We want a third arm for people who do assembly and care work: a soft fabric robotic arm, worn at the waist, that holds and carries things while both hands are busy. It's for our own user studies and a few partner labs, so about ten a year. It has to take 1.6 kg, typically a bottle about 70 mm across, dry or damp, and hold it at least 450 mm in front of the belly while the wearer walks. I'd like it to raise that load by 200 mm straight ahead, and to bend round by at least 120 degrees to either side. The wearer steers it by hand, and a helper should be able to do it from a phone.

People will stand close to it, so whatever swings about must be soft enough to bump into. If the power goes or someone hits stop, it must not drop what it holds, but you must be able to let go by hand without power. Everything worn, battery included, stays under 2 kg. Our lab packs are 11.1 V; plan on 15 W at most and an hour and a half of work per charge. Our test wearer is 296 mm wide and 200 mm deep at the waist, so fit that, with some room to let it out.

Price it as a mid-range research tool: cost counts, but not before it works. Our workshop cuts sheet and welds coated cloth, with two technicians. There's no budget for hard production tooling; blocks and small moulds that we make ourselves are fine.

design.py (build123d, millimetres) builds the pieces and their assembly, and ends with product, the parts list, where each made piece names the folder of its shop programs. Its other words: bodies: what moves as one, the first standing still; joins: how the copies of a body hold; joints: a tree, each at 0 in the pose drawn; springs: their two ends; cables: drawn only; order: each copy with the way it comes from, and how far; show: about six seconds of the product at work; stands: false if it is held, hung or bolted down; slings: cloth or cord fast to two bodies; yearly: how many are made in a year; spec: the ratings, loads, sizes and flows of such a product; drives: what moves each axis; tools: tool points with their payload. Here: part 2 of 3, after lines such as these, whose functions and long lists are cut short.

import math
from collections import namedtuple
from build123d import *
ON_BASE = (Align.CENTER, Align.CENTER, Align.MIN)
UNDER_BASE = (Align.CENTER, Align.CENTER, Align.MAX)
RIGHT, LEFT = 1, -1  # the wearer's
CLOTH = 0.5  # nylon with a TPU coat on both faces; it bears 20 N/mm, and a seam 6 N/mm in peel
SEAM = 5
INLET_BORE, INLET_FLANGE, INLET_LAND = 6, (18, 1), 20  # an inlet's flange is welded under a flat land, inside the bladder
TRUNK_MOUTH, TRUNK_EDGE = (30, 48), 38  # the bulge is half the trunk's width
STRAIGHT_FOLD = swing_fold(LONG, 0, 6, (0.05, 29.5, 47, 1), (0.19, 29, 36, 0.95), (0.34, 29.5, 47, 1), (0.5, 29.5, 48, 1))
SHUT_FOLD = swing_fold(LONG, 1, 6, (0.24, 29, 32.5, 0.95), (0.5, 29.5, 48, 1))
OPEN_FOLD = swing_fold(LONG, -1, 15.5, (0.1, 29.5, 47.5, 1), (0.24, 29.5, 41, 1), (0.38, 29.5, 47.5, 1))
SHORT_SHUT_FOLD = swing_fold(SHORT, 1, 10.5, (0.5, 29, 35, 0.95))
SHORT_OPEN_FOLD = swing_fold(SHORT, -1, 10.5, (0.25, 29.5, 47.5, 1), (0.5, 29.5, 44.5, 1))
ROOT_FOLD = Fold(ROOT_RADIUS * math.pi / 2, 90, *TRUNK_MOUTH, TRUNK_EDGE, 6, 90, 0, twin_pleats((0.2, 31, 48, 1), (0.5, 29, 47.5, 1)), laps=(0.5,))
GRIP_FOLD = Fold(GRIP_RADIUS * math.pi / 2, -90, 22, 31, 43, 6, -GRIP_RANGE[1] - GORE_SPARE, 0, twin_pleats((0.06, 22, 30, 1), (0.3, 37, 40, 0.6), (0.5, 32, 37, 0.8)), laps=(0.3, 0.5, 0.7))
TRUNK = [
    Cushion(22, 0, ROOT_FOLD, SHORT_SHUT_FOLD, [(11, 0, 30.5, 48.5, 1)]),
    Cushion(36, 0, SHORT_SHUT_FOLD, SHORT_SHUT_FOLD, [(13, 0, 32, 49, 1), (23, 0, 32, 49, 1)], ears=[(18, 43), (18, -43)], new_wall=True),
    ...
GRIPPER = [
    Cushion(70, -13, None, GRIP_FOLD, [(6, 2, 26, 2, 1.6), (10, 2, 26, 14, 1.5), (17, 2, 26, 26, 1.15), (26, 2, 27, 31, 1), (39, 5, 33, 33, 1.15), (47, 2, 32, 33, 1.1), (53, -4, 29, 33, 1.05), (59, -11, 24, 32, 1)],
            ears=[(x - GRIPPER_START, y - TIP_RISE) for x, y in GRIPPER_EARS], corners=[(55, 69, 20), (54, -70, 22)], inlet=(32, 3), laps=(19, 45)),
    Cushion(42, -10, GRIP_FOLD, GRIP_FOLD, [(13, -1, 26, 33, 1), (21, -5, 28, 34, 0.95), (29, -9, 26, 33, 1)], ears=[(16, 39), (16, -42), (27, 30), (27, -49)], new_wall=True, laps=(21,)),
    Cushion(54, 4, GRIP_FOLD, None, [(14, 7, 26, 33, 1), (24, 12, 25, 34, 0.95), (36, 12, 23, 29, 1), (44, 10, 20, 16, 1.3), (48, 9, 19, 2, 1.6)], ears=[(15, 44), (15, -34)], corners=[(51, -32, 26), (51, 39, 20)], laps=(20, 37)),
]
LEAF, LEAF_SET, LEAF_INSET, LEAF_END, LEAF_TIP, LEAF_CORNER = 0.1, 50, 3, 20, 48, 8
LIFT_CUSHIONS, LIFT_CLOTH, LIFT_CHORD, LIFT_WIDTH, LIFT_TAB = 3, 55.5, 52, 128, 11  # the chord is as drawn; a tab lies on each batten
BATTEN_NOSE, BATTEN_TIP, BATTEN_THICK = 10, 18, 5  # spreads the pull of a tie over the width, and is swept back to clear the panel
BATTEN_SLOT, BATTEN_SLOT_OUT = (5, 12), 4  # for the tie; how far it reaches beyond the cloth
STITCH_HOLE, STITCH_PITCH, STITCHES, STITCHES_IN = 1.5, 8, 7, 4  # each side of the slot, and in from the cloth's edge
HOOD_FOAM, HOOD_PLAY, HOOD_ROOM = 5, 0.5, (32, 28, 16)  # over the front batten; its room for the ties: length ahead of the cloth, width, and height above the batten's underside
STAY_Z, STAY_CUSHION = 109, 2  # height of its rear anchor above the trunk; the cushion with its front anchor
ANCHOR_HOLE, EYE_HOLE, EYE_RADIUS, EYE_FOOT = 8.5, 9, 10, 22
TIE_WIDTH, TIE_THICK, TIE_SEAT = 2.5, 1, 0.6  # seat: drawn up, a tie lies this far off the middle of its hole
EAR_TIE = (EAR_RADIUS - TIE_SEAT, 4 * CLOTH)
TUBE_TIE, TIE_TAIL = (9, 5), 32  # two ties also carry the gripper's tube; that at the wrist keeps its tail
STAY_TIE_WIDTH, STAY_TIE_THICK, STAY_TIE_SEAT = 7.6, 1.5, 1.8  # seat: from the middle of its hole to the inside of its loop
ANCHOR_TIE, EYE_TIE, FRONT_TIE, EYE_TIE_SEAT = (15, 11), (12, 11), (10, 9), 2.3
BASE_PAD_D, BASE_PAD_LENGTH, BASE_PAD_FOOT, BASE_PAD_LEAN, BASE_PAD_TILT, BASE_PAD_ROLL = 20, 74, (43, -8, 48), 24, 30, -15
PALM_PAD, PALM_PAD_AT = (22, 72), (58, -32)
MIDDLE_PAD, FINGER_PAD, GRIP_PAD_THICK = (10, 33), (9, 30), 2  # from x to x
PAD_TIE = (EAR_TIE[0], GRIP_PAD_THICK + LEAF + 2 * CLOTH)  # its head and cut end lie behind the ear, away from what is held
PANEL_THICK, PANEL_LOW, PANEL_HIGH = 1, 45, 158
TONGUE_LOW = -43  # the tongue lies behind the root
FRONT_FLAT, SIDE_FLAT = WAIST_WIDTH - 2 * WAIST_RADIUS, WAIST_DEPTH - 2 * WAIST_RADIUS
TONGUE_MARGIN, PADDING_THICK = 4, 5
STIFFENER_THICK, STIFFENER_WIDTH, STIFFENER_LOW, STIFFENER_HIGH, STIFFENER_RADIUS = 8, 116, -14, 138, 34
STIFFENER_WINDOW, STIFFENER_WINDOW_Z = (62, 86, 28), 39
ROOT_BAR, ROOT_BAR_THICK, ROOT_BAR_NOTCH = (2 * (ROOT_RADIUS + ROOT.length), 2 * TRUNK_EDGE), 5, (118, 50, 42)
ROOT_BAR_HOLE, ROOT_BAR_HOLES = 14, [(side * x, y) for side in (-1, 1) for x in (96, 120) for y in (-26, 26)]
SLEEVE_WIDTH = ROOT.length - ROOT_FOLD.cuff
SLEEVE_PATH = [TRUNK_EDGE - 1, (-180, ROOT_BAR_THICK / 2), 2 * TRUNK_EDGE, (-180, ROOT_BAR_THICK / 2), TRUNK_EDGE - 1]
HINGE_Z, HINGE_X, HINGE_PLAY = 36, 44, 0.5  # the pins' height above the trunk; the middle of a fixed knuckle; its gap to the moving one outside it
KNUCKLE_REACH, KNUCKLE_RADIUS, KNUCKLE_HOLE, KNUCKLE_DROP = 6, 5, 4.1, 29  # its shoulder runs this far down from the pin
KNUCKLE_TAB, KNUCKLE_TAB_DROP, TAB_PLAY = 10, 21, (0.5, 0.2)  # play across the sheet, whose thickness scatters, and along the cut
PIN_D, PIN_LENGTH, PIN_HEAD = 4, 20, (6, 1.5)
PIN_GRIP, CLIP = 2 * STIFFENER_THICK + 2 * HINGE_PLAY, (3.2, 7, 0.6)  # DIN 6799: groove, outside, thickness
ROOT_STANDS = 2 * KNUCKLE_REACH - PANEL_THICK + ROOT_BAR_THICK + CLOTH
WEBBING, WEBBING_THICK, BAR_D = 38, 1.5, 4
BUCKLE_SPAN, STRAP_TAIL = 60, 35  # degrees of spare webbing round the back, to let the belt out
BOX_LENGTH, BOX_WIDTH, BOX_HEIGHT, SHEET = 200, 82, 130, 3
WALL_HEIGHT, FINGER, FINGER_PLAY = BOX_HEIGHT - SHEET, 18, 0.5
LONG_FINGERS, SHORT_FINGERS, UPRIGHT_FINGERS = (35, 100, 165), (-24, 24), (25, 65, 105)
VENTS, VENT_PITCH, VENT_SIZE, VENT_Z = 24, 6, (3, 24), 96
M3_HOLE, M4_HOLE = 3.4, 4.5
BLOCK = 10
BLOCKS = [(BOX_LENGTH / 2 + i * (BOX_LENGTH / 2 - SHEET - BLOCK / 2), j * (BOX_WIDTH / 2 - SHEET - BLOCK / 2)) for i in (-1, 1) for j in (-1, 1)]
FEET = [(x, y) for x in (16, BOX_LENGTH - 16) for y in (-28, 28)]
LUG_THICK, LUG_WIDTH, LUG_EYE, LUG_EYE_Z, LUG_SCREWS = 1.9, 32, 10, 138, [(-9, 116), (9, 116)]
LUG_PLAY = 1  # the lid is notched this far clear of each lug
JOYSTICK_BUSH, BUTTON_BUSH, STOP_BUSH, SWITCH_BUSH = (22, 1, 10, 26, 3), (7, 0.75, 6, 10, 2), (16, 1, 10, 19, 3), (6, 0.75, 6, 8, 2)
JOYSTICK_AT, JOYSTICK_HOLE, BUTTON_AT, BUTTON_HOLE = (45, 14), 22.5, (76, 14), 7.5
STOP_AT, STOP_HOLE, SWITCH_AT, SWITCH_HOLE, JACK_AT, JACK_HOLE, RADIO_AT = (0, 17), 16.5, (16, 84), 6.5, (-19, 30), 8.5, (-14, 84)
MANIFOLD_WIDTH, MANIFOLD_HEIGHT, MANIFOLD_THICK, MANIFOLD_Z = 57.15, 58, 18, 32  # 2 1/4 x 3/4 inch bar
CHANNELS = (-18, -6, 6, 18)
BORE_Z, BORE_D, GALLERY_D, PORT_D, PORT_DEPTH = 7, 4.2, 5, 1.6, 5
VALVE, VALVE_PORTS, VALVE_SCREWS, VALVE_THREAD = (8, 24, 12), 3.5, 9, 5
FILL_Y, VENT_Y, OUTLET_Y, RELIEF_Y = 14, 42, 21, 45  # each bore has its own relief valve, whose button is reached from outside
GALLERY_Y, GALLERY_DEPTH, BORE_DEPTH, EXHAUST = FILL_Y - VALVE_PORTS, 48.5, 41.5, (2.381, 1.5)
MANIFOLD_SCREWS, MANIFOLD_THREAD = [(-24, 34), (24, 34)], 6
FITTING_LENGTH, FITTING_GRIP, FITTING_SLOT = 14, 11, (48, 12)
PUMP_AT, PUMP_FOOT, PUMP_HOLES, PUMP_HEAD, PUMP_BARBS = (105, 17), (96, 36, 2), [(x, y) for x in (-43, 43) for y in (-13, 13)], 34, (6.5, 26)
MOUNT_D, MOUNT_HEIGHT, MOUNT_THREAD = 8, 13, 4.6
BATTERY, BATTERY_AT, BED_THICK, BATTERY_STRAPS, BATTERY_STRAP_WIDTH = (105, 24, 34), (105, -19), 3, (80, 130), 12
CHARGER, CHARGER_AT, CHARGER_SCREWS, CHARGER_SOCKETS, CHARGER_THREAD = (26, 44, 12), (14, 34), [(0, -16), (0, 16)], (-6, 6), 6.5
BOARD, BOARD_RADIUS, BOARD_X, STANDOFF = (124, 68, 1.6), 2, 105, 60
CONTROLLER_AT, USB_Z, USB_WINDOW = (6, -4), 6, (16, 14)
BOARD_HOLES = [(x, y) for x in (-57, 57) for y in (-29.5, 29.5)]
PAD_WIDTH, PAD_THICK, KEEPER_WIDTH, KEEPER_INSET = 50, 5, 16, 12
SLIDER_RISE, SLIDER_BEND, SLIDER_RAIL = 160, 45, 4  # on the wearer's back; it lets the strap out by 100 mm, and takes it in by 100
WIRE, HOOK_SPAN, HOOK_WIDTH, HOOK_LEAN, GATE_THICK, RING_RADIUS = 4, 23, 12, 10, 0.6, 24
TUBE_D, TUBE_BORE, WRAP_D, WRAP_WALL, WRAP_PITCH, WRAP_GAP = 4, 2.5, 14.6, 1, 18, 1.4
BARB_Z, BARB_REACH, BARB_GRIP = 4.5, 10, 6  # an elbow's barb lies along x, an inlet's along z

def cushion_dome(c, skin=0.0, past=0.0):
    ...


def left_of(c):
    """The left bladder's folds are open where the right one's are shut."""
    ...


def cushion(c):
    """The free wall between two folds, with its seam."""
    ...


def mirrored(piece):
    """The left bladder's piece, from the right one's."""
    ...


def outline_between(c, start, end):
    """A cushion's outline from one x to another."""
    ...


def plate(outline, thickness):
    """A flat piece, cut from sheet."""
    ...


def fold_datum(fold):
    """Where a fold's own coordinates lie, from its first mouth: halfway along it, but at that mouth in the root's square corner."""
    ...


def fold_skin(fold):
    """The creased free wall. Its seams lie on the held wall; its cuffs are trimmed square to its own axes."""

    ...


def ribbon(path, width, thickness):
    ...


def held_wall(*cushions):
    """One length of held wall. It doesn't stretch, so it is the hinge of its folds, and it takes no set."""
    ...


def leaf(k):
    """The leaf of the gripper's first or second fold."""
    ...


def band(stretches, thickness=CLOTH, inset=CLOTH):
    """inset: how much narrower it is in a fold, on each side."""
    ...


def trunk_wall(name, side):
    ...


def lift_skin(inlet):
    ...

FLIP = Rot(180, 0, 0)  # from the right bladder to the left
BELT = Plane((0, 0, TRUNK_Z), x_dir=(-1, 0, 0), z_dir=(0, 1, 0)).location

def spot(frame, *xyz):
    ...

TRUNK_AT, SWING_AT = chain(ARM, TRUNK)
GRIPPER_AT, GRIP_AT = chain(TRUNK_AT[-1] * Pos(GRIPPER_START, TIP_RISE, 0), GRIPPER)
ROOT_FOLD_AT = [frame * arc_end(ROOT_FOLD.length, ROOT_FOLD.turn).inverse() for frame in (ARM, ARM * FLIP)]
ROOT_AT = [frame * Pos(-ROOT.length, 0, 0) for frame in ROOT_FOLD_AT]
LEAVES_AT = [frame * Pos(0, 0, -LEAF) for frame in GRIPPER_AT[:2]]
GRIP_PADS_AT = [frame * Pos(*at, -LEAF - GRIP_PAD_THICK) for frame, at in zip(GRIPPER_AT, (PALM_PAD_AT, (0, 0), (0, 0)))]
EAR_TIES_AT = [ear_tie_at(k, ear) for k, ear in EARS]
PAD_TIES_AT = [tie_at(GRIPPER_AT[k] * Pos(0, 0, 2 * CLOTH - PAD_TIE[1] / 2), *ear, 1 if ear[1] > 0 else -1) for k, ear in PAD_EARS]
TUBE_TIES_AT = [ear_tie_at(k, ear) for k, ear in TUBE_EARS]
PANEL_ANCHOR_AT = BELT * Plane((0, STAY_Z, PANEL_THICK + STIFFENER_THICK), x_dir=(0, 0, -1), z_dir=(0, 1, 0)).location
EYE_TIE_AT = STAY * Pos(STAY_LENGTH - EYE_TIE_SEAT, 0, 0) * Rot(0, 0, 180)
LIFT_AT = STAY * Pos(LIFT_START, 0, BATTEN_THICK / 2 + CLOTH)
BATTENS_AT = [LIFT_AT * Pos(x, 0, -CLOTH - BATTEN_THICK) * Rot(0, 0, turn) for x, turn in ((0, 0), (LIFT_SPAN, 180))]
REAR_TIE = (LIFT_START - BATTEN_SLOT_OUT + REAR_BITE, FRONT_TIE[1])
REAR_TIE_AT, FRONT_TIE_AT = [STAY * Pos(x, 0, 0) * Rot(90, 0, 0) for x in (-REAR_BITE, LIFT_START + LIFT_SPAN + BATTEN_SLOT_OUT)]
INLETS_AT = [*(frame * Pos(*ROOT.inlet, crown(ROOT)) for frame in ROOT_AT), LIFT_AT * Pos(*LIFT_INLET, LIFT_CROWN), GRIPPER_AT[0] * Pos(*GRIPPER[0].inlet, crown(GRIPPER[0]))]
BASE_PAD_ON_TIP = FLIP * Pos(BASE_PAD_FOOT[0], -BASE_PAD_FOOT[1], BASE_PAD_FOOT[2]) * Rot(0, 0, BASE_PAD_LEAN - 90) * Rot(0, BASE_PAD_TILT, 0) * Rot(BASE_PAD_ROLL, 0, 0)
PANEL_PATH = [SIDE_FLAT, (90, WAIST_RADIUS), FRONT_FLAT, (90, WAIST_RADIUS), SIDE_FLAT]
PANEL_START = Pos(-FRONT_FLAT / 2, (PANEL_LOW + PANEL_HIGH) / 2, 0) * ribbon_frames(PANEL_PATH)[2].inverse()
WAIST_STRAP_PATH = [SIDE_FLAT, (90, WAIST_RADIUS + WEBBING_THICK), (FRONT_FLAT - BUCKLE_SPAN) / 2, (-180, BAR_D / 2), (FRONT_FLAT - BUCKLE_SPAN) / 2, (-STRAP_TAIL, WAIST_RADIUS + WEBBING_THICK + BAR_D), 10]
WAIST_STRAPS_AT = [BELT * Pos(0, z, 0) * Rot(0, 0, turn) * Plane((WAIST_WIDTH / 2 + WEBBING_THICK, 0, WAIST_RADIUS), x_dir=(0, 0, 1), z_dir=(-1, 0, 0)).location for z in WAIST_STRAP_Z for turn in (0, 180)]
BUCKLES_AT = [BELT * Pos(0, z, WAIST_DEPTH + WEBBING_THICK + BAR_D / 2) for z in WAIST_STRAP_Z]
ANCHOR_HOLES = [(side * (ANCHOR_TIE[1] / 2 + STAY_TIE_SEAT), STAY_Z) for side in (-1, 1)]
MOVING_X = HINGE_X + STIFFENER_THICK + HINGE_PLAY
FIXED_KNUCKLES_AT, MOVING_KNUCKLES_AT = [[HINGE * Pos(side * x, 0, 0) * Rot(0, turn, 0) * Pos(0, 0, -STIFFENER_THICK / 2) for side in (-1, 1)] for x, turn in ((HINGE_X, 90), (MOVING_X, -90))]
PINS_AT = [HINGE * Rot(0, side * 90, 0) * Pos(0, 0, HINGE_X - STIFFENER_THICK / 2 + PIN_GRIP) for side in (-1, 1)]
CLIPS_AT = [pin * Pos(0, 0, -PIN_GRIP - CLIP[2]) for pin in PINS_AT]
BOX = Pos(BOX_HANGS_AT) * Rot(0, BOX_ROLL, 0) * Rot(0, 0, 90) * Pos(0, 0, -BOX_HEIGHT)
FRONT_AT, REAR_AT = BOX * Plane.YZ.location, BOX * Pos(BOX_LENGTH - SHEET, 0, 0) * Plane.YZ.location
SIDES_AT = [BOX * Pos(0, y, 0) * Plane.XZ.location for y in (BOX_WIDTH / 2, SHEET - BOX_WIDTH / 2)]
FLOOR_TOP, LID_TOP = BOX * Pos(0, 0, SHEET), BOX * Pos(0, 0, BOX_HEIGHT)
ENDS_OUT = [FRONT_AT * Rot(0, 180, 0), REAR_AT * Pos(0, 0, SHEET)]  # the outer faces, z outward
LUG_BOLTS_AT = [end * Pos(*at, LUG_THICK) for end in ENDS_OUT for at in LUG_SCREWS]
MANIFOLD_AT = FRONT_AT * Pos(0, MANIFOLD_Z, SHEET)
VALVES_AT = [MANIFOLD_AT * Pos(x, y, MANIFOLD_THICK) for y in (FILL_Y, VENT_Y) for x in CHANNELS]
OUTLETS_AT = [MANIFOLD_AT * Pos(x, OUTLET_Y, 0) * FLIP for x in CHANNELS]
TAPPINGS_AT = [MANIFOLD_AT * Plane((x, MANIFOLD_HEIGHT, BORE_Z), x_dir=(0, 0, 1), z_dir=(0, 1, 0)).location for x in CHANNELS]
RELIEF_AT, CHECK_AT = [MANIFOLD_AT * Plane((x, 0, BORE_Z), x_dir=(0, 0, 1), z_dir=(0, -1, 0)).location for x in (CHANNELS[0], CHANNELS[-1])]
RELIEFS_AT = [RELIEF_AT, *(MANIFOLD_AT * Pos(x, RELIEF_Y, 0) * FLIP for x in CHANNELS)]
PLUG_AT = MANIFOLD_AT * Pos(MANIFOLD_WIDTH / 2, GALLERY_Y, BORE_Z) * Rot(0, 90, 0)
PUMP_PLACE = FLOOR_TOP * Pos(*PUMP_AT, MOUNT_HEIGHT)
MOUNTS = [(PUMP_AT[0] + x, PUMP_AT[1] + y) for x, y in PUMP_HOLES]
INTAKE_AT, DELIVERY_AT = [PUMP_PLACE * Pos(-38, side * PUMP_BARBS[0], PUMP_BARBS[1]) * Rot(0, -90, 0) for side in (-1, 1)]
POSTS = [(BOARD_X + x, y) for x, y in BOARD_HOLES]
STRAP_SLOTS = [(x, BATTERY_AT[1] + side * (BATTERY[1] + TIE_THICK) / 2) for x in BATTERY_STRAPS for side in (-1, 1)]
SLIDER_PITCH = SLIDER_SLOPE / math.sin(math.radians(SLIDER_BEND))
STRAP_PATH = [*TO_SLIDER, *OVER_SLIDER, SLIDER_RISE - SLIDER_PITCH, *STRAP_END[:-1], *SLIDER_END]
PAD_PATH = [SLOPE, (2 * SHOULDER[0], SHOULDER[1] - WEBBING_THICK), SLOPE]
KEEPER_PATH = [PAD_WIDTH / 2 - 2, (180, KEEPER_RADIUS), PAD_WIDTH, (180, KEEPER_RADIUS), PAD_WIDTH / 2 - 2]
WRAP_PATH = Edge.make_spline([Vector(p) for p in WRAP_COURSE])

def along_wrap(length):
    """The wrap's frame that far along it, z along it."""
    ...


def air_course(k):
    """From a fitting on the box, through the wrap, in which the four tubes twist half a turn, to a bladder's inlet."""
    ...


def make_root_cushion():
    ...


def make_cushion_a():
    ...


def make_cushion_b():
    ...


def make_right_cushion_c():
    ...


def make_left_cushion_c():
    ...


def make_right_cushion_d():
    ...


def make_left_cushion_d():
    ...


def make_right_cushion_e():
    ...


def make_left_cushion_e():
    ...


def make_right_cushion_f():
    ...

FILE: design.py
def make_left_cushion_f():
    return mirrored(cushion(left_of(TRUNK[-1])))


def make_gripper_base():
    return cushion(GRIPPER[0])


def make_gripper_middle():
    return cushion(GRIPPER[1])


def make_gripper_finger():
    return cushion(GRIPPER[2])


def make_right_root_wall():
    return band(trunk_wall("root wall", RIGHT))


def make_left_root_wall():
    return mirrored(band(trunk_wall("root wall", LEFT)))


def make_right_wall_b():
    return band(trunk_wall("wall B", RIGHT))


def make_left_wall_b():
    return mirrored(band(trunk_wall("wall B", LEFT)))


def make_right_wall_c():
    return band(trunk_wall("wall C", RIGHT))


def make_left_wall_c():
    return mirrored(band(trunk_wall("wall C", LEFT)))


def make_right_wall_d():
    return band(trunk_wall("wall D", RIGHT))


def make_left_wall_d():
    return mirrored(band(trunk_wall("wall D", LEFT)))


def make_right_wall_e():
    return band(trunk_wall("wall E", RIGHT))


def make_left_wall_e():
    return mirrored(band(trunk_wall("wall E", LEFT)))


def make_gripper_base_wall():
    return band(held_wall(GRIPPER[0]))


def make_gripper_finger_wall():
    return band(held_wall(*GRIPPER[1:]))


def make_root_fold():
    return fold_skin(ROOT_FOLD)


def make_shut_fold():
    return fold_skin(SHUT_FOLD)


def make_open_fold():
    return fold_skin(OPEN_FOLD)


def make_short_shut_fold():
    return fold_skin(SHORT_SHUT_FOLD)


def make_short_open_fold():
    return fold_skin(SHORT_OPEN_FOLD)


def make_straight_fold():
    return fold_skin(STRAIGHT_FOLD)


def make_grip_fold():
    return fold_skin(GRIP_FOLD)


def make_wrist_leaf():
    return band(leaf(0), LEAF, LEAF_INSET)


def make_finger_leaf():
    return band(leaf(1), LEAF, LEAF_INSET)


def make_lift_bladder_top():
    return lift_skin(inlet=True)


def make_lift_bladder_bottom():
    return lift_skin(inlet=False)


def batten_outline():
    half = [(-BATTEN_NOSE, BATTEN_TIP / 2), (1, LIFT_WIDTH / 2), (LIFT_TAB - 1, LIFT_WIDTH / 2)]
    with BuildSketch() as outline:
        Polygon(*((x, -y) for x, y in half), *half[::-1], align=None)
        fillet(outline.vertices(), 2)
        with Locations((-BATTEN_SLOT_OUT, 0)):
            RectangleRounded(*BATTEN_SLOT, 1.5, align=(Align.MIN, Align.CENTER), mode=Mode.SUBTRACT)
    return outline.sketch


STITCH_HOLES = [(STITCHES_IN, side * (LIFT_WIDTH / 2 - SEAM - k * STITCH_PITCH)) for side in (-1, 1) for k in range(STITCHES)]


def make_batten():
    shape = batten_outline()
    with BuildSketch() as outline:
        add(shape)
        add(holes(STITCH_HOLES, STITCH_HOLE), mode=Mode.SUBTRACT)
    return plate(outline.sketch, BATTEN_THICK)


def hood_outline(margin, back):
    """The batten's outline, wider by a margin at its front and ends."""
    half = [(-BATTEN_NOSE - margin, BATTEN_TIP / 2), (1 - 0.8 * margin, LIFT_WIDTH / 2 + margin), (back, LIFT_WIDTH / 2 + margin)]
    with BuildSketch() as outline:
        Polygon(*((x, -y) for x, y in half), *half[::-1], align=None)
    return outline.sketch


def make_batten_hood():
    """Foam over the front batten and the heads of its ties. It is open below and ahead of the ties, and its skirt reaches past the batten's underside"""
    back, under, over = LIFT_TAB - 1, -HOOD_FOAM, BATTEN_THICK + 2 * CLOTH + HOOD_PLAY
    ahead, width, height = HOOD_ROOM
    return united(
        Pos(0, 0, under) * plate(hood_outline(HOOD_FOAM, back), over + 2 * HOOD_FOAM),
        Pos((back - ahead) / 2, 0, 0) * brick(back + ahead, width + 2 * HOOD_FOAM, under, height + HOOD_FOAM),
        less=[
            Pos(0, 0, under - 1) * plate(hood_outline(HOOD_PLAY, back + 1), BATTEN_THICK + HOOD_FOAM + 1),
            Pos((back + 1 - HOOD_PLAY) / 2, 0, 0) * brick(back + 1 + HOOD_PLAY, LIFT_WIDTH + 2 * HOOD_PLAY, under - 1, over),
            Pos(-(ahead + 1) / 2, 0, 0) * brick(ahead + 1, width, under - 1, height),
        ],
    )


def make_root_patch():
    """A sleeve for the root bar. Both its ends are welded to the bare root wall, on a backing strip in the sleeve. It takes the cushion's 3 N/mm as plain tension, so that its cement is not peeled"""
    return ribbon(SLEEVE_PATH, SLEEVE_WIDTH, CLOTH)


def base_pad_roll():
    with BuildPart() as roll:
        Cylinder(BASE_PAD_D / 2, BASE_PAD_LENGTH, rotation=(0, 90, 0), align=ON_BASE)
        fillet(roll.edges().filter_by(GeomType.CIRCLE).sort_by(Axis.X)[0], BASE_PAD_D * 0.2)
        fillet(roll.edges().filter_by(GeomType.CIRCLE).sort_by(Axis.X)[-1], BASE_PAD_D * 0.45)
    return roll.part


def base_pad_seats():
    """The cushion and the seam that the pad lies on."""
    to_pad = BASE_PAD_ON_TIP.inverse()
    return [to_pad * cushion_dome(TRUNK[-1], CLOTH).mirror(Plane.XY), to_pad * Pos(0, 0, -2 * CLOTH) * Box(300, 300, 30, align=ON_BASE)]


def make_base_pad():
    """A roll of foam, seated on the trunk's tip where the gripper begins."""
    roll, seats = base_pad_roll(), base_pad_seats()
    with BuildPart() as pad:
        add(roll)
        for seat in seats:
            add(seat, mode=Mode.SUBTRACT)
    return pad.part


def make_palm_pad():
    with BuildSketch() as outline:
        RectangleRounded(*PALM_PAD, 5)
    return plate(outline.sketch, GRIP_PAD_THICK)


def make_middle_pad():
    return plate(outline_between(GRIPPER[1], *MIDDLE_PAD), GRIP_PAD_THICK)


def make_finger_pad():
    return plate(outline_between(GRIPPER[2], *FINGER_PAD), GRIP_PAD_THICK)


# ================================================================ belt and strap pieces
def tongue_outline():
    with BuildSketch() as outline:
        with Locations((0, TONGUE_LOW)):
            RectangleRounded(FRONT_FLAT - TONGUE_MARGIN, STAY_Z - TONGUE_LOW, 6, align=(Align.CENTER, Align.MIN))
    return outline.sketch


def panel_openings():
    """For the stay's anchor tie, and for each pair of knuckles."""
    with BuildSketch() as outline:
        with Locations(*ANCHOR_HOLES):
            Circle(ANCHOR_HOLE / 2)
        with Locations(*[(side * (HINGE_X + MOVING_X) / 2, HINGE_Z + (KNUCKLE_RADIUS - KNUCKLE_DROP) / 2) for side in (-1, 1)]):
            RectangleRounded(PIN_GRIP + 2, KNUCKLE_RADIUS + KNUCKLE_DROP + 2, 1)
    return outline.sketch


def make_waist_panel():
    wings, tongue, openings = PANEL_START * ribbon(PANEL_PATH, PANEL_HIGH - PANEL_LOW, PANEL_THICK), tongue_outline(), panel_openings()
    with BuildPart() as panel:
        add(wings)
        extrude(tongue, amount=PANEL_THICK)
        extrude(openings, amount=PANEL_THICK, mode=Mode.SUBTRACT)
    return panel.part


def backing_outline():
    """Behind the panel, from the root up to the lift bladder's anchor."""
    with BuildSketch() as outline:
        with Locations((0, STIFFENER_LOW)):
            RectangleRounded(STIFFENER_WIDTH, STIFFENER_HIGH - STIFFENER_LOW, STIFFENER_RADIUS, align=(Align.CENTER, Align.MIN))
    return outline.sketch


def tab_slots(x):
    """For the tabs of two knuckles."""
    return [Pos(side * x, HINGE_Z - KNUCKLE_TAB_DROP) * Face(Wire.make_rect(STIFFENER_THICK + TAB_PLAY[0], KNUCKLE_TAB + TAB_PLAY[1])) for side in (-1, 1)]


def make_stiffener():
    """Takes the root's push and the lift bladder's pull"""
    shape = backing_outline()
    with BuildSketch() as outline:
        add(shape)
        add([*holes(ANCHOR_HOLES, ANCHOR_HOLE), *tab_slots(HINGE_X)], mode=Mode.SUBTRACT)
        with Locations((0, STIFFENER_WINDOW_Z)):
            RectangleRounded(*STIFFENER_WINDOW, mode=Mode.SUBTRACT)
    return plate(outline.sketch, STIFFENER_THICK)


def make_padding():
    """Lies against the wearer, with room for the anchor tie"""
    shape = backing_outline()
    with BuildSketch() as outline:
        add(shape)
        with Locations((0, STAY_Z)):
            SlotOverall(28, 12, mode=Mode.SUBTRACT)
    return plate(outline.sketch, PADDING_THICK)


def make_root_bar():
    """Keeps the root cushions flat and in line. Their air bends it across its width, so under them it is lightened only near its edges"""
    with BuildSketch() as outline:
        Rectangle(*ROOT_BAR)
        with Locations((0, -TRUNK_EDGE)):
            RectangleRounded(ROOT_BAR_NOTCH[0], 2 * ROOT_BAR_NOTCH[1], ROOT_BAR_NOTCH[2], mode=Mode.SUBTRACT)
        fillet([*outline.vertices().group_by(Axis.Y)[0], *outline.vertices().group_by(Axis.Y)[-1]], 6)
        add([*holes(ROOT_BAR_HOLES, ROOT_BAR_HOLE), *tab_slots(MOVING_X)], mode=Mode.SUBTRACT)
    return plate(outline.sketch, ROOT_BAR_THICK)


def knuckle_outline():
    """The pin lies at the origin, and the shoulder toward -x."""
    slant = math.radians(-10)
    with BuildSketch() as outline:
        Polygon((-KNUCKLE_REACH, KNUCKLE_RADIUS), (-KNUCKLE_REACH, -KNUCKLE_DROP), (1 - KNUCKLE_REACH, -KNUCKLE_DROP), (KNUCKLE_RADIUS * math.cos(slant), KNUCKLE_RADIUS * math.sin(slant)), (0, KNUCKLE_RADIUS), align=None)
        Circle(KNUCKLE_RADIUS)
        with Locations((-KNUCKLE_REACH, -KNUCKLE_TAB_DROP)):
            Rectangle(ROOT_BAR_THICK, KNUCKLE_TAB, align=(Align.MAX, Align.CENTER))
    return outline.sketch


def make_knuckle():
    """Two are cemented into the stiffener, and two into the root bar. A pin bears on each with 4 MPa at most under the payload"""
    shape = knuckle_outline()
    with BuildSketch() as outline:
        add(shape)
        Circle(KNUCKLE_HOLE / 2, mode=Mode.SUBTRACT)
    return plate(outline.sketch, STIFFENER_THICK)


def make_waist_strap():
    return ribbon(WAIST_STRAP_PATH, WEBBING, WEBBING_THICK)


def make_shoulder_strap():
    return ribbon(STRAP_PATH, WEBBING, WEBBING_THICK)


def make_shoulder_pad():
    return ribbon(PAD_PATH, PAD_WIDTH, PAD_THICK)


def make_pad_keeper():
    return ribbon(KEEPER_PATH, KEEPER_WIDTH, PANEL_THICK)


def make_strap_lug():
    low = LUG_SCREWS[0][1] - 8
    with BuildSketch() as outline:
        Polygon((-LUG_WIDTH / 2, low), (LUG_WIDTH / 2, low), (LUG_WIDTH / 2, BOX_HEIGHT - 6), (LUG_EYE * 0.6, LUG_EYE_Z + 9), (-LUG_EYE * 0.6, LUG_EYE_Z + 9), (-LUG_WIDTH / 2, BOX_HEIGHT - 6), align=None)
        fillet(outline.vertices(), 4)
        with Locations((0, LUG_EYE_Z)):
            Circle(LUG_EYE / 2, mode=Mode.SUBTRACT)
        with Locations(*LUG_SCREWS):
            Circle(M4_HOLE / 2, mode=Mode.SUBTRACT)
    return plate(outline.sketch, LUG_THICK)


# ================================================================ box pieces
def holes(places, diameter):
    """Round faces, to be cut from the sketch being built."""
    return [Pos(*at) * Face(Wire.make_circle(diameter / 2)) for at in places]


def make_box_floor():
    with BuildSketch() as outline:
        with Locations((BOX_LENGTH / 2, 0)):
            Rectangle(BOX_LENGTH - 2 * SHEET, BOX_WIDTH - 2 * SHEET)
        with Locations(*[(x, 0) for x in LONG_FINGERS]):
            Rectangle(FINGER, BOX_WIDTH)
        with Locations(*[(BOX_LENGTH / 2, y) for y in SHORT_FINGERS]):
            Rectangle(BOX_LENGTH, FINGER)
        add(holes([*POSTS, *MOUNTS], M3_HOLE), mode=Mode.SUBTRACT)
        with Locations(*STRAP_SLOTS):
            Rectangle(BATTERY_STRAP_WIDTH + 2, SHEET, mode=Mode.SUBTRACT)
    return plate(outline.sketch, SHEET)


def end_outline():
    with BuildSketch() as outline:
        Rectangle(BOX_WIDTH - 2 * SHEET, WALL_HEIGHT, align=(Align.CENTER, Align.MIN))
        with Locations(*[(0, z) for z in UPRIGHT_FINGERS]):
            Rectangle(BOX_WIDTH, FINGER)
        with Locations(*[(y, 0) for y in SHORT_FINGERS]):
            Rectangle(FINGER + FINGER_PLAY, 2 * SHEET, mode=Mode.SUBTRACT)
        add(holes(LUG_SCREWS, M4_HOLE), mode=Mode.SUBTRACT)
    return outline.sketch


def make_box_front():
    shape = end_outline()
    with BuildSketch() as outline:
        add(shape)
        with Locations((0, MANIFOLD_Z + OUTLET_Y), (0, MANIFOLD_Z + RELIEF_Y)):
            SlotOverall(*FITTING_SLOT, mode=Mode.SUBTRACT)
        add([*holes([(y, MANIFOLD_Z + z) for y, z in MANIFOLD_SCREWS], M3_HOLE), *holes([STOP_AT], STOP_HOLE)], mode=Mode.SUBTRACT)
    return plate(outline.sketch, SHEET)


def make_box_rear():
    shape = end_outline()
    with BuildSketch() as outline:
        add(shape)
        add([*holes([SWITCH_AT], SWITCH_HOLE), *holes([JACK_AT], JACK_HOLE), *holes([(CHARGER_AT[0] + y, CHARGER_AT[1] + z) for y, z in CHARGER_SCREWS], M3_HOLE)], mode=Mode.SUBTRACT)
    return plate(outline.sketch, SHEET)


def side_outline():
    with BuildSketch() as outline:
        Rectangle(BOX_LENGTH, WALL_HEIGHT, align=(Align.MIN, Align.MIN))
        with Locations(*[(x, 0) for x in LONG_FINGERS]):
            Rectangle(FINGER + FINGER_PLAY, 2 * SHEET, mode=Mode.SUBTRACT)
        with Locations(*[(x, z) for x in (0, BOX_LENGTH) for z in UPRIGHT_FINGERS]):
            Rectangle(2 * SHEET, FINGER + FINGER_PLAY, mode=Mode.SUBTRACT)
        with Locations((BOX_LENGTH / 2, VENT_Z)), GridLocations(VENT_PITCH, 0, VENTS, 1):
            SlotOverall(*VENT_SIZE[::-1], rotation=90, mode=Mode.SUBTRACT)
    return outline.sketch


def make_box_outer_side():
    return plate(side_outline(), SHEET)


def make_box_inner_side():
    """With a window for the plug that programs the controller"""
    shape = side_outline()
    with BuildSketch() as outline:
        add(shape)
        with Locations((BOARD_X + CONTROLLER_AT[0], SHEET + STANDOFF + USB_Z)):
            RectangleRounded(*USB_WINDOW, 2, mode=Mode.SUBTRACT)
    return plate(outline.sketch, SHEET)


def make_box_lid():
    with BuildSketch() as outline:
        Rectangle(BOX_LENGTH, BOX_WIDTH, align=(Align.MIN, Align.CENTER))
        fillet(outline.vertices(), 1)
        with Locations((0, 0), (BOX_LENGTH, 0)):
            Rectangle(2 * LUG_PLAY, LUG_WIDTH, mode=Mode.SUBTRACT)
        add([*holes(BLOCKS, M3_HOLE), *holes([JOYSTICK_AT], JOYSTICK_HOLE), *holes([BUTTON_AT], BUTTON_HOLE)], mode=Mode.SUBTRACT)
    return plate(outline.sketch, SHEET)


def make_corner_block():
    """Cemented in a corner, and tapped M3 for the lid."""
    with BuildSketch() as outline:
        Rectangle(BLOCK, BLOCK)
        Circle(3 / 2, mode=Mode.SUBTRACT)
    return plate(outline.sketch, BLOCK)


def make_battery_bed():
    with BuildSketch() as outline:
        RectangleRounded(*BATTERY[:2], 3)
    return plate(outline.sketch, BED_THICK)


# The manifold's holes by face: (places, tap drill, its depth, thread, its depth)
MANIFOLD_FACES = {
    "valve": Plane.XY.offset(MANIFOLD_THICK),
    "wall": Plane((0, 0, 0), x_dir=(1, 0, 0), z_dir=(0, 0, -1)),
    "top": Plane((0, MANIFOLD_HEIGHT, BORE_Z), x_dir=(1, 0, 0), z_dir=(0, 1, 0)),
    "bottom": Plane((0, 0, BORE_Z), x_dir=(1, 0, 0), z_dir=(0, -1, 0)),
    "side": Plane((MANIFOLD_WIDTH / 2, GALLERY_Y, BORE_Z), x_dir=(0, 1, 0), z_dir=(1, 0, 0)),
}
MANIFOLD_HOLES = {
    "valve": [
        ([(x, y) for y in (GALLERY_Y, FILL_Y + VALVE_PORTS, VENT_Y - VALVE_PORTS) for x in CHANNELS], PORT_D, MANIFOLD_THICK - BORE_Z, None, 0),
        ([(x, y + side * VALVE_SCREWS) for y in (FILL_Y, VENT_Y) for side in (-1, 1) for x in CHANNELS], 1.6, VALVE_THREAD + 1.5, 2, VALVE_THREAD),
    ],
    "wall": [([(x, -y) for y in (OUTLET_Y, RELIEF_Y) for x in CHANNELS], BORE_D, BORE_Z + 0.5, 5, PORT_DEPTH), ([(x, -y) for x, y in MANIFOLD_SCREWS], 2.5, MANIFOLD_THREAD + 2, 3, MANIFOLD_THREAD)],
    "top": [([(x, 0) for x in CHANNELS], BORE_D, BORE_DEPTH - 0.8, 5, PORT_DEPTH)],
    "bottom": [([(x, 0) for x in (CHANNELS[0], CHANNELS[-1])], BORE_D, GALLERY_Y, 5, PORT_DEPTH)],
    "side": [([(0, 0)], GALLERY_D, GALLERY_DEPTH - 0.5, 6, 8)],
}
DRILL_POINT = 140


def make_manifold():
    with BuildPart() as block:
        Box(MANIFOLD_WIDTH, MANIFOLD_HEIGHT, MANIFOLD_THICK, align=(Align.CENTER, Align.MIN, Align.MIN))
        with Locations((0, VENT_Y + VALVE_PORTS, MANIFOLD_THICK)):  # the vent valves blow off along this groove
            Box(MANIFOLD_WIDTH, *EXHAUST, align=UNDER_BASE, mode=Mode.SUBTRACT)
        for face, groups in MANIFOLD_HOLES.items():
            for places, drill, depth, thread, tapped in groups:
                with Locations(MANIFOLD_FACES[face]), Locations(*places):
                    Cylinder(drill / 2, depth, align=UNDER_BASE, mode=Mode.SUBTRACT)
                    if thread:
                        Cylinder(thread / 2, tapped, align=UNDER_BASE, mode=Mode.SUBTRACT)
                    with Locations((0, 0, -depth)):
                        Cone(0, drill / 2, drill / 2 / math.tan(math.radians(DRILL_POINT / 2)), align=UNDER_BASE, mode=Mode.SUBTRACT)
    return block.part


def make_control_board():
    with BuildSketch() as outline:
        RectangleRounded(*BOARD[:2], BOARD_RADIUS)
        add(holes(BOARD_HOLES, 3.2), mode=Mode.SUBTRACT)
    return plate(outline.sketch, BOARD[2])


# ================================================================ bought parts
def turned(*profile):
    """A solid of revolution about z, from its corners (radius, z)."""
    with BuildPart() as part:
        with BuildSketch(Plane.XZ):
            Polygon(*profile, align=None)
        revolve(axis=Axis.Z)
    return part.part


def screw(d, length, head, key, depth):
    """head: its profile from the rim of its underside to its top."""
    blank = turned((0, -length), (d / 2 - 0.12 * d, -length), (d / 2, 0.12 * d - length), (d / 2, 0), *head, (0, head[-1][1]))
    with BuildPart() as part:
        add(blank)
        with BuildSketch(Plane.XY.offset(head[-1][1])):
            RegularPolygon(key / 2, 6, major_radius=False)
        extrude(amount=-depth, mode=Mode.SUBTRACT)
    return part.part


def button_screw(d, length):
    return screw(d, length, [(0.95 * d, 0), (0.95 * d, 0.08 * d), (0.86 * d, 0.24 * d), (0.66 * d, 0.44 * d), (0.42 * d, 0.55 * d)], {3: 2, 4: 2.5}[d], 0.35 * d)


def hexagon(across, height, bore=0.0):
    with BuildPart() as part:
        with BuildSketch():
            RegularPolygon(across / 2, 6, major_radius=False)
            if bore:
                Circle(bore / 2, mode=Mode.SUBTRACT)
        extrude(amount=height)
    return part.part


def united(*solids, less=()):
    with BuildPart() as part:
        for solid in solids:
            add(solid)
        for solid in less:
            add(solid, mode=Mode.SUBTRACT)
    return part.part


def rod(d, low, high):
    return Solid.make_cylinder(d / 2, high - low, Plane.XY.offset(low))


def brick(x, y, low, high):
    return Solid.make_box(x, y, high - low, Plane((-x / 2, -y / 2, low)))


def make_box_screw():
    return button_screw(3, 8)


def make_long_screw():
    return button_screw(3, 10)


def make_short_screw():
    return button_screw(3, 6)


def make_lug_screw():
    return button_screw(4, 12)


def make_valve_screw():
    return screw(2, 16, [(1.9, 0), (1.9, 1.8), (1.75, 2)], 1.5, 1.1)


def make_lug_washer():
    return turned((2.15, 0), (4.5, 0), (4.5, 0.8), (2.15, 0.8))


def make_lug_nut():
    return united(hexagon(7, 3.2), rod(6.6, 0, 5), less=[rod(4, 0, 5)])


def make_gallery_plug():
    return united(rod(6, -6, 0), less=[Pos(0, 0, -2) * hexagon(3, 2)])


def make_standoff():
    return united(hexagon(5.5, STANDOFF), less=[rod(3, 0, 8), rod(3, STANDOFF - 8, STANDOFF)])


def make_foot():
    return turned((0, 0), (0, -3), (4.2, -3), (5, 0))


def loop(length, width, band, thick=TIE_THICK):
    """A shut strap: its clear loop runs from x = 0 to length."""
    with BuildPart() as strap:
        with BuildSketch(), Locations((length / 2, 0)):
            RectangleRounded(length + 2 * thick, width + 2 * thick, thick + 0.3)
            RectangleRounded(length, width, 0.3, mode=Mode.SUBTRACT)
        extrude(amount=band / 2, both=True)
    return strap.part


def cable_tie(length, width, head_at):
    """Drawn up, with its tail cut short."""
    head = Pos(head_at, width / 2 + TIE_THICK + 1.6, 0)
    return united(loop(length, width, TIE_WIDTH), head * brick(3.8, 3.6, -2.2, 2.2), head * Pos(0, 2.5, 0) * brick(TIE_THICK, 3, -TIE_WIDTH / 2, TIE_WIDTH / 2))


def make_ear_tie():
    return cable_tie(*EAR_TIE, EAR_TIE[0] - 1.5)


def make_pad_tie():
    return cable_tie(*PAD_TIE, PAD_TIE[0] - 1.5)


def make_tube_tie():
    return cable_tie(*TUBE_TIE, TUBE_TIE[0] - 1.5)


def make_wrist_tube_tie():
    tail = Pos(TUBE_TIE[0] - 1.5, TUBE_TIE[1] / 2 + TIE_THICK + 1.6, 0) * Rot(0, 20, 0) * Pos(TIE_TAIL / 2, 0, 0) * brick(TIE_TAIL, TIE_THICK, -TIE_WIDTH / 2, TIE_WIDTH / 2)
    return united(make_tube_tie(), tail)


def stay_tie(length, width, head_at):
    head = Pos(head_at, width / 2 + STAY_TIE_THICK + 3.2, 0)
    return united(loop(length, width, STAY_TIE_WIDTH, STAY_TIE_THICK), head * brick(7, 7, -5.5, 5.5), less=[head * Pos(0, 1, 0) * brick(4.4, 8, -4.2, 4.2)])


def make_anchor_tie():
    return stay_tie(*ANCHOR_TIE, ANCHOR_TIE[0] - 2.5)


def make_eye_tie():
    return stay_tie(*EYE_TIE, EYE_TIE[0] / 2)


def make_front_stay_tie():
    return stay_tie(*FRONT_TIE, 4)


def make_rear_stay_tie():
    return stay_tie(*REAR_TIE, REAR_TIE[0] - 4)

def make_hinge_pin():
    """The underside of its head lies at z = 0."""
    groove, tip = -PIN_GRIP - CLIP[2] - 0.05, -PIN_LENGTH
    return turned((0, tip), (PIN_D / 2 - 0.5, tip), (PIN_D / 2, tip + 0.5), (PIN_D / 2, groove), (CLIP[0] / 2, groove), (CLIP[0] / 2, -PIN_GRIP), (PIN_D / 2, -PIN_GRIP),
                  (PIN_D / 2, 0), (PIN_HEAD[0] / 2, 0), (PIN_HEAD[0] / 2, PIN_HEAD[1]), (0, PIN_HEAD[1]))


def make_pin_clip():
    """Open toward -y."""
    return united(rod(CLIP[1], 0, CLIP[2]), less=[rod(CLIP[0], 0, CLIP[2]), Pos(0, -CLIP[1] / 2, 0) * brick(0.85 * CLIP[0], CLIP[1], 0, CLIP[2])])


def make_battery_strap():
    return loop(SHEET + BED_THICK + BATTERY[2], BATTERY[1], BATTERY_STRAP_WIDTH)


def barb():
    """For 4 x 2.5 tube."""
    return turned((0, 0), (1.4, 0), (1.4, BARB_REACH - 3), (1.55, BARB_REACH - 3), (1.2, BARB_REACH), (0, BARB_REACH))


def elbow(stem, *body):
    """A stem below z = 0, and a barb to one side."""
    to_side = Pos(0, 0, BARB_Z) * Rot(0, 90, 0)
    return united(stem, *body, to_side * barb(), less=[rod(2.4, -9, BARB_Z + 1.3), to_side * rod(2, 0, 2 * BARB_REACH)])


def make_air_inlet():
    """The land's outer face lies at z = 0."""
    flange = rod(INLET_FLANGE[0], -CLOTH - INLET_FLANGE[1], -CLOTH)
    return united(flange, rod(INLET_BORE, -CLOTH, BARB_REACH - BARB_GRIP - 1), barb(), less=[rod(2, -BARB_REACH, BARB_REACH)])


def make_sensor_elbow():
    return elbow(rod(5, -4, 0), hexagon(7, 2), rod(6, 0, 7.5))


def make_check_valve():
    return elbow(rod(5, -4, 0), hexagon(8, 2), rod(7.5, 0, 14))


def make_tube_fitting():
    return united(rod(5, -4, 0), hexagon(8, 5), rod(8, 0, FITTING_LENGTH - 2.5), rod(6, 0, FITTING_LENGTH), rod(8, FITTING_LENGTH - 1, FITTING_LENGTH), less=[rod(2.4, -4, FITTING_LENGTH), rod(TUBE_D, FITTING_LENGTH - FITTING_GRIP, FITTING_LENGTH)])


def make_relief_valve():
    return united(rod(5, -4, 0), hexagon(8, 5), rod(7.5, 0, 16), rod(5, 0, 19), less=[rod(2.4, -4, 4)])


def make_valve():
    ports = [Pos(0, side * VALVE_PORTS, 0) * rod(PORT_D, 0, 3) for side in (-1, 1)]
    return united(brick(*VALVE[:2], 0, VALVE[2]), brick(5, 6, 0, VALVE[2] + 2), less=[*ports, *(Pos(0, side * VALVE_SCREWS, 0) * rod(2.2, 0, VALVE[2]) for side in (-1, 1))])


def make_pump():
    axis, barbs = Pos(0, 0, PUMP_FOOT[2] + PUMP_HEAD / 2) * Rot(0, 90, 0), [PUMP_PLACE.inverse() * at for at in (INTAKE_AT, DELIVERY_AT)]
    return united(brick(*PUMP_FOOT[:2], 0, PUMP_FOOT[2]), axis * brick(PUMP_HEAD, PUMP_HEAD, -38, -4), axis * rod(30, -4, 36), axis * rod(10, 0, 38), *(at * rod(3.2, 0, 8) for at in barbs),
                  less=[*(Pos(*at, 0) * rod(M3_HOLE, 0, PUMP_FOOT[2]) for at in PUMP_HOLES), *(at * rod(2, -3, 8) for at in barbs)])


def make_intake_filter():
    return turned((1.6, 2), (2.8, 2), (2.8, 7), (4.5, 8), (4.5, 18), (0, 18), (0, 9), (1.6, 9))


def make_pump_mount():
    return united(rod(MOUNT_D, 0, MOUNT_HEIGHT), less=[rod(3, 0, MOUNT_THREAD), rod(3, MOUNT_HEIGHT - MOUNT_THREAD, MOUNT_HEIGHT)])


def make_battery():
    with BuildPart() as pack:
        Box(*BATTERY, align=ON_BASE)
        fillet(pack.edges().filter_by(Axis.X), 3)
    return pack.part


def make_charger():
    sockets = [Pos(x, CHARGER[1] / 2, 0) * brick(7.5, 10, 3, 9) for x in CHARGER_SOCKETS]
    return united(brick(*CHARGER[:2], 0, CHARGER[2]), *sockets, less=[Pos(at) * rod(3, 0, CHARGER_THREAD) for at in CHARGER_SCREWS])


def make_radio():
    return united(brick(16, 37, 0, 1.6), Pos(0, 4, 0) * brick(13, 27, 0, 3.8), Pos(0, -15, 0) * brick(10, 4, 0, 7))


def make_joystick():
    stick = turned((0, 0), (14, 0), (13.5, 1.5), (10, 2), (4.5, 5), (4, 8), (4.6, 24), (3.6, 26), (0, 26))
    return united(stick, rod(JOYSTICK_BUSH[0], -JOYSTICK_BUSH[2], 0), rod(20, -22, 0))


def make_grip_button():
    return united(rod(BUTTON_BUSH[0], -SHEET, BUTTON_BUSH[2] - SHEET), rod(4, 0, 8), rod(9.5, -14, -SHEET), brick(6, 0.6, -19, -14))


def make_main_switch():
    return united(rod(SWITCH_BUSH[0], -SHEET, SWITCH_BUSH[2] - SHEET), turned((0, 0), (1.3, 0), (1.6, 12), (1, 13), (0, 13.2)), brick(13, 8, -13, -SHEET), brick(10, 0.8, -18, -13))


def make_stop_button():
    mushroom = turned((0, 0), (9, 0), (9, 4), (6, 4), (6, 9), (12, 9), (12, 13), (9, 16), (0, 17))
    return united(mushroom, rod(STOP_BUSH[0], -STOP_BUSH[2], 0), rod(14, -24, 0), brick(8, 0.6, -29, -24))


def panel_nut(bush):
    return hexagon(bush[3], bush[4], bush[0])


def make_joystick_nut():
    return panel_nut(JOYSTICK_BUSH)


def make_button_nut():
    return panel_nut(BUTTON_BUSH)


def make_stop_nut():
    return panel_nut(STOP_BUSH)


def make_switch_nut():
    return panel_nut(SWITCH_BUSH)


def make_charging_socket():
    return united(rod(10, 0, 2), rod(8, -8, 0), rod(6.5, -13, 0), less=[united(rod(5.6, -7, 2), less=[rod(2, -7, 1)])])


def make_socket_nut():
    return hexagon(13, 4, 8)


def make_buckle():
    with BuildPart() as buckle:
        with BuildSketch():
            RectangleRounded(BUCKLE_SPAN + 8, WEBBING + 9, 4)
            with GridLocations(BUCKLE_SPAN + 8, 0, 2, 1):
                Rectangle(20, WEBBING + 1, mode=Mode.SUBTRACT)
            with GridLocations(0, WEBBING + 9, 1, 2):
                SlotOverall(20, 10, mode=Mode.SUBTRACT)
        extrude(amount=4, both=True)
        with GridLocations(BUCKLE_SPAN, 0, 2, 1):
            Cylinder(BAR_D / 2, WEBBING + 4, rotation=(90, 0, 0))
    return buckle.part


def make_slider():
    with BuildPart() as slider:
        with GridLocations(SLIDER_PITCH, 0, 3, 1):
            Cylinder(BAR_D / 2, WEBBING + 2 + SLIDER_RAIL, rotation=(90, 0, 0))
        with BuildSketch(), GridLocations(0, WEBBING + 2 + SLIDER_RAIL, 1, 2):
            SlotCenterToCenter(2 * SLIDER_PITCH + SLIDER_RAIL, SLIDER_RAIL)
        extrude(amount=BAR_D / 2 + 1, both=True)
    return slider.part


def wire_ring(path):
    with BuildPart() as ring:
        with BuildSketch(Plane(path @ 0, z_dir=path % 0)):
            Circle(WIRE / 2)
        sweep(path=path)
    return ring.part


def make_snap_hook():
    radius = HOOK_WIDTH / 2
    with BuildLine() as bow:
        ThreePointArc((radius, radius), (0, 0), (radius, -radius))
        Line((radius, -radius), (HOOK_SPAN - radius, -radius))
        ThreePointArc((HOOK_SPAN - radius, -radius), (HOOK_SPAN, 0), (HOOK_SPAN - radius, radius))
    return wire_ring(bow.wire())


def make_hook_gate():
    with BuildPart() as gate, Locations((HOOK_SPAN / 2, HOOK_WIDTH / 2, 0)):
        Box(HOOK_SPAN - HOOK_WIDTH, GATE_THICK, WIRE * 0.75)
    return gate.part


def make_d_ring():
    with BuildSketch() as course:
        Circle(RING_RADIUS)
        split(bisect_by=Plane.YZ, keep=Keep.BOTTOM)
        fillet(course.vertices().group_by(Axis.X)[-1], 3)
    return wire_ring(course.wire())


def air_tube(k):
    """Pushed into its fitting and over its barb."""
    stops = [stop[1:] for stop in air_course(k)]
    (start, outward), (end, inward) = stops[0], stops[-1]
    bows = [Edge.make_bezier(a, a + p * (b - a).length / 3, b - q * (b - a).length / 3, b) for (a, p), (b, q) in zip(stops, stops[1:])]
    path = Wire([Edge.make_line(start - outward * FITTING_GRIP, start), *bows, Edge.make_line(end, end + inward * BARB_GRIP)])
    with BuildPart() as tube:
        with BuildSketch(Plane(path @ 0, z_dir=path % 0)):
            Circle(TUBE_D / 2)
            Circle(TUBE_BORE / 2, mode=Mode.SUBTRACT)
        sweep(path=path)
    return tube.part


def make_right_air_tube():
    return air_tube(0)


def make_left_air_tube():
    return air_tube(1)


def make_spiral_wrap():
    """A band wound along the bundle of tubes."""
    band, per_turn = WRAP_PITCH - WRAP_GAP, 8
    count, wires = int((WRAP_PATH.length - band) / WRAP_PITCH * per_turn), []
    for k in range(count + 1):
        frames = [along_wrap(k * WRAP_PITCH / per_turn + share * band) * Rot(0, 0, k * 360 / per_turn) for share in (0, 0.5, 1)]
        across = Plane(frames[1] * Rot(90, 0, 0))
        inner, outer = [Edge.make_spline([spot(frame, radius, 0, 0).project_to_plane(across) for frame in frames]) for radius in (WRAP_D / 2 - WRAP_WALL, WRAP_D / 2)]
        wires.append(Wire([inner, Edge.make_line(inner @ 1, outer @ 1), outer, Edge.make_line(outer @ 0, inner @ 0)]))
    with BuildPart() as wrap:
        add(Solid.make_loft(wires))
    return wrap.part


def folds_at(kind):
    """The first mouths of the trunk's folds of one kind: the right bladder's, then the left one's."""
    return [frame * side for side, sign in ((Location(), 1), (FLIP, -1)) for frame, c in zip(SWING_AT, TRUNK) if sign * c.after.turn == kind.turn]


if __name__ == "__main__":
    waist_strap = make_waist_strap()
    buckle = make_buckle()
    root_patch = make_root_patch()
    root_cushion = make_root_cushion()
    root_fold = make_root_fold()
    cushion_a = make_cushion_a()
    cushion_b = make_cushion_b()
    shut_fold = make_shut_fold()
    open_fold = make_open_fold()
    short_shut_fold = make_short_shut_fold()
    short_open_fold = make_short_open_fold()
    straight_fold = make_straight_fold()
    pad_tie = make_pad_tie()
    ear_tie = make_ear_tie()
    grip_fold = make_grip_fold()
    batten = make_batten()
    knuckle = make_knuckle()
    hinge_pin = make_hinge_pin()
    pin_clip = make_pin_clip()
    relief_valve = make_relief_valve()
    air_inlet = make_air_inlet()
    corner_block = make_corner_block()
    long_screw = make_long_screw()
    foot = make_foot()
    strap_lug = make_strap_lug()
    lug_screw = make_lug_screw()
    lug_washer = make_lug_washer()
    lug_nut = make_lug_nut()
    box_screw = make_box_screw()
    valve = make_valve()
    valve_screw = make_valve_screw()
    tube_fitting = make_tube_fitting()
    sensor_elbow = make_sensor_elbow()
    pump_mount = make_pump_mount()
    short_screw = make_short_screw()
    battery_strap = make_battery_strap()
    standoff = make_standoff()
    snap_hook = make_snap_hook()
    hook_gate = make_hook_gate()
    d_ring = make_d_ring()
    pad_keeper = make_pad_keeper()
    assembly = Compound(children=[
        BELT * make_waist_panel(),  # Waist panel-1
        BELT * Pos(0, 0, PANEL_THICK) * make_stiffener(),  # Stiffener-1
        BELT * Pos(0, 0, PANEL_THICK + STIFFENER_THICK) * make_padding(),  # Padding-1
        *[place * waist_strap for place in WAIST_STRAPS_AT],  # Waist strap
        *[place * buckle for place in BUCKLES_AT],  # Buckle
        BELT * Pos(0, 0, CLOTH - ROOT_STANDS) * make_root_bar(),  # Root bar-1
        *[place * knuckle for place in (*FIXED_KNUCKLES_AT, *MOVING_KNUCKLES_AT)],  # Knuckle
        *[place * hinge_pin for place in PINS_AT],  # Hinge pin
        *[place * pin_clip for place in CLIPS_AT],  # Pin clip
        *[place * Pos(SLEEVE_WIDTH / 2, TRUNK_EDGE - SLEEVE_PATH[0], -CLOTH) * Rot(0, 0, 90) * root_patch for place in ROOT_AT],  # Root patch
        ROOT_AT[0] * make_right_root_wall(),  # Right root wall-1
        ROOT_AT[1] * make_left_root_wall(),  # Left root wall-1
        *[place * root_cushion for place in ROOT_AT],  # Root cushion
        *[place * fold_datum(ROOT_FOLD) * root_fold for place in ROOT_FOLD_AT],  # Root fold
        *[place * cushion_a for place in (TRUNK_AT[0], TRUNK_AT[0] * FLIP)],  # Cushion A
        *[place * cushion_b for place in (TRUNK_AT[1], TRUNK_AT[1] * FLIP)],  # Cushion B
        TRUNK_AT[1] * make_right_wall_b(),  # Right wall B-1
        TRUNK_AT[1] * FLIP * make_left_wall_b(),  # Left wall B-1
        TRUNK_AT[2] * make_right_cushion_c(),  # Right cushion C-1
        TRUNK_AT[2] * FLIP * make_left_cushion_c(),  # Left cushion C-1
        TRUNK_AT[2] * make_right_wall_c(),  # Right wall C-1
        TRUNK_AT[2] * FLIP * make_left_wall_c(),  # Left wall C-1
        TRUNK_AT[3] * make_right_cushion_d(),  # Right cushion D-1
        TRUNK_AT[3] * FLIP * make_left_cushion_d(),  # Left cushion D-1
        TRUNK_AT[3] * make_right_wall_d(),  # Right wall D-1
        TRUNK_AT[3] * FLIP * make_left_wall_d(),  # Left wall D-1
        TRUNK_AT[4] * make_right_cushion_e(),  # Right cushion E-1
        TRUNK_AT[4] * FLIP * make_left_cushion_e(),  # Left cushion E-1
        TRUNK_AT[4] * make_right_wall_e(),  # Right wall E-1
        TRUNK_AT[4] * FLIP * make_left_wall_e(),  # Left wall E-1
        TRUNK_AT[5] * make_right_cushion_f(),  # Right cushion F-1
        TRUNK_AT[5] * FLIP * make_left_cushion_f(),  # Left cushion F-1
        *[place * fold_datum(SHUT_FOLD) * shut_fold for place in folds_at(SHUT_FOLD)],  # Shut fold
        *[place * fold_datum(OPEN_FOLD) * open_fold for place in folds_at(OPEN_FOLD)],  # Open fold
        *[place * fold_datum(SHORT_SHUT_FOLD) * short_shut_fold for place in folds_at(SHORT_SHUT_FOLD)],  # Short shut fold
        *[place * fold_datum(SHORT_OPEN_FOLD) * short_open_fold for place in folds_at(SHORT_OPEN_FOLD)],  # Short open fold
        *[place * fold_datum(STRAIGHT_FOLD) * straight_fold for place in folds_at(STRAIGHT_FOLD)],  # Straight fold
        *[place * ear_tie for place in EAR_TIES_AT],  # Ear tie
        *[place * pad_tie for place in PAD_TIES_AT],  # Pad tie
        TUBE_TIES_AT[0] * make_tube_tie(),  # Tube tie-1
        TUBE_TIES_AT[1] * make_wrist_tube_tie(),  # Wrist tube tie-1
        GRIPPER_AT[0] * make_gripper_base(),  # Gripper base-1
        GRIPPER_AT[1] * make_gripper_middle(),  # Gripper middle-1
        GRIPPER_AT[2] * make_gripper_finger(),  # Gripper finger-1
        GRIPPER_AT[0] * make_gripper_base_wall(),  # Gripper base wall-1
        GRIPPER_AT[1] * make_gripper_finger_wall(),  # Gripper finger wall-1
        *[place * fold_datum(GRIP_FOLD) * grip_fold for place in GRIP_AT],  # Grip fold
        LEAVES_AT[0] * make_wrist_leaf(),  # Wrist leaf-1
        LEAVES_AT[1] * make_finger_leaf(),  # Finger leaf-1
        TRUNK_AT[-1] * BASE_PAD_ON_TIP * make_base_pad(),  # Base pad-1
        GRIP_PADS_AT[0] * make_palm_pad(),  # Palm pad-1
        GRIP_PADS_AT[1] * make_middle_pad(),  # Middle pad-1
        GRIP_PADS_AT[2] * make_finger_pad(),  # Finger pad-1
        LIFT_AT * make_lift_bladder_top(),  # Lift bladder top-1
        LIFT_AT * FLIP * make_lift_bladder_bottom(),  # Lift bladder bottom-1
        *[place * batten for place in BATTENS_AT],  # Batten
        BATTENS_AT[1] * make_batten_hood(),  # Batten hood-1
        PANEL_ANCHOR_AT * make_anchor_tie(),  # Anchor tie-1
        EYE_TIE_AT * make_eye_tie(),  # Eye tie-1
        REAR_TIE_AT * make_rear_stay_tie(),  # Rear stay tie-1
        FRONT_TIE_AT * make_front_stay_tie(),  # Front stay tie-1
        *[place * air_inlet for place in INLETS_AT],  # Air inlet
        make_right_air_tube(),  # Right air tube-1
        make_left_air_tube(),  # Left air tube-1
        make_spiral_wrap(),  # Spiral wrap-1
        BOX * make_box_floor(),  # Box floor-1
        FRONT_AT * make_box_front(),  # Box front-1
        REAR_AT * make_box_rear(),  # Box rear-1
        SIDES_AT[0] * make_box_outer_side(),  # Box outer side-1
        SIDES_AT[1] * make_box_inner_side(),  # Box inner side-1
        LID_TOP * Pos(0, 0, -SHEET) * make_box_lid(),  # Box lid-1
        *[BOX * Pos(*at, WALL_HEIGHT - BLOCK) * corner_block for at in BLOCKS],  # Corner block
        *[LID_TOP * Pos(*at, 0) * long_screw for at in BLOCKS],  # Lid screw
        *[BOX * Pos(*at, 0) * foot for at in FEET],  # Foot
        *[end * strap_lug for end in ENDS_OUT],  # Strap lug
        *[place * lug_screw for place in LUG_BOLTS_AT],  # Lug screw
        *[place * Pos(0, 0, -LUG_THICK - SHEET) * FLIP * lug_washer for place in LUG_BOLTS_AT],  # Lug washer
        *[place * Pos(0, 0, -LUG_THICK - SHEET - 0.8) * FLIP * lug_nut for place in LUG_BOLTS_AT],  # Lug nut
        MANIFOLD_AT * make_manifold(),  # Manifold-1
        *[MANIFOLD_AT * Pos(*at, -SHEET) * FLIP * box_screw for at in MANIFOLD_SCREWS],  # Manifold screw
        *[place * valve for place in VALVES_AT],  # Valve
        *[place * Pos(0, side * VALVE_SCREWS, VALVE[2]) * valve_screw for place in VALVES_AT for side in (-1, 1)],  # Valve screw
        *[place * tube_fitting for place in OUTLETS_AT],  # Tube fitting
        *[place * sensor_elbow for place in TAPPINGS_AT],  # Sensor elbow
        *[place * relief_valve for place in RELIEFS_AT],  # Relief valve
        CHECK_AT * make_check_valve(),  # Check valve-1
        PLUG_AT * make_gallery_plug(),  # Gallery plug-1
        PUMP_PLACE * make_pump(),  # Pump-1
        INTAKE_AT * make_intake_filter(),  # Intake filter-1
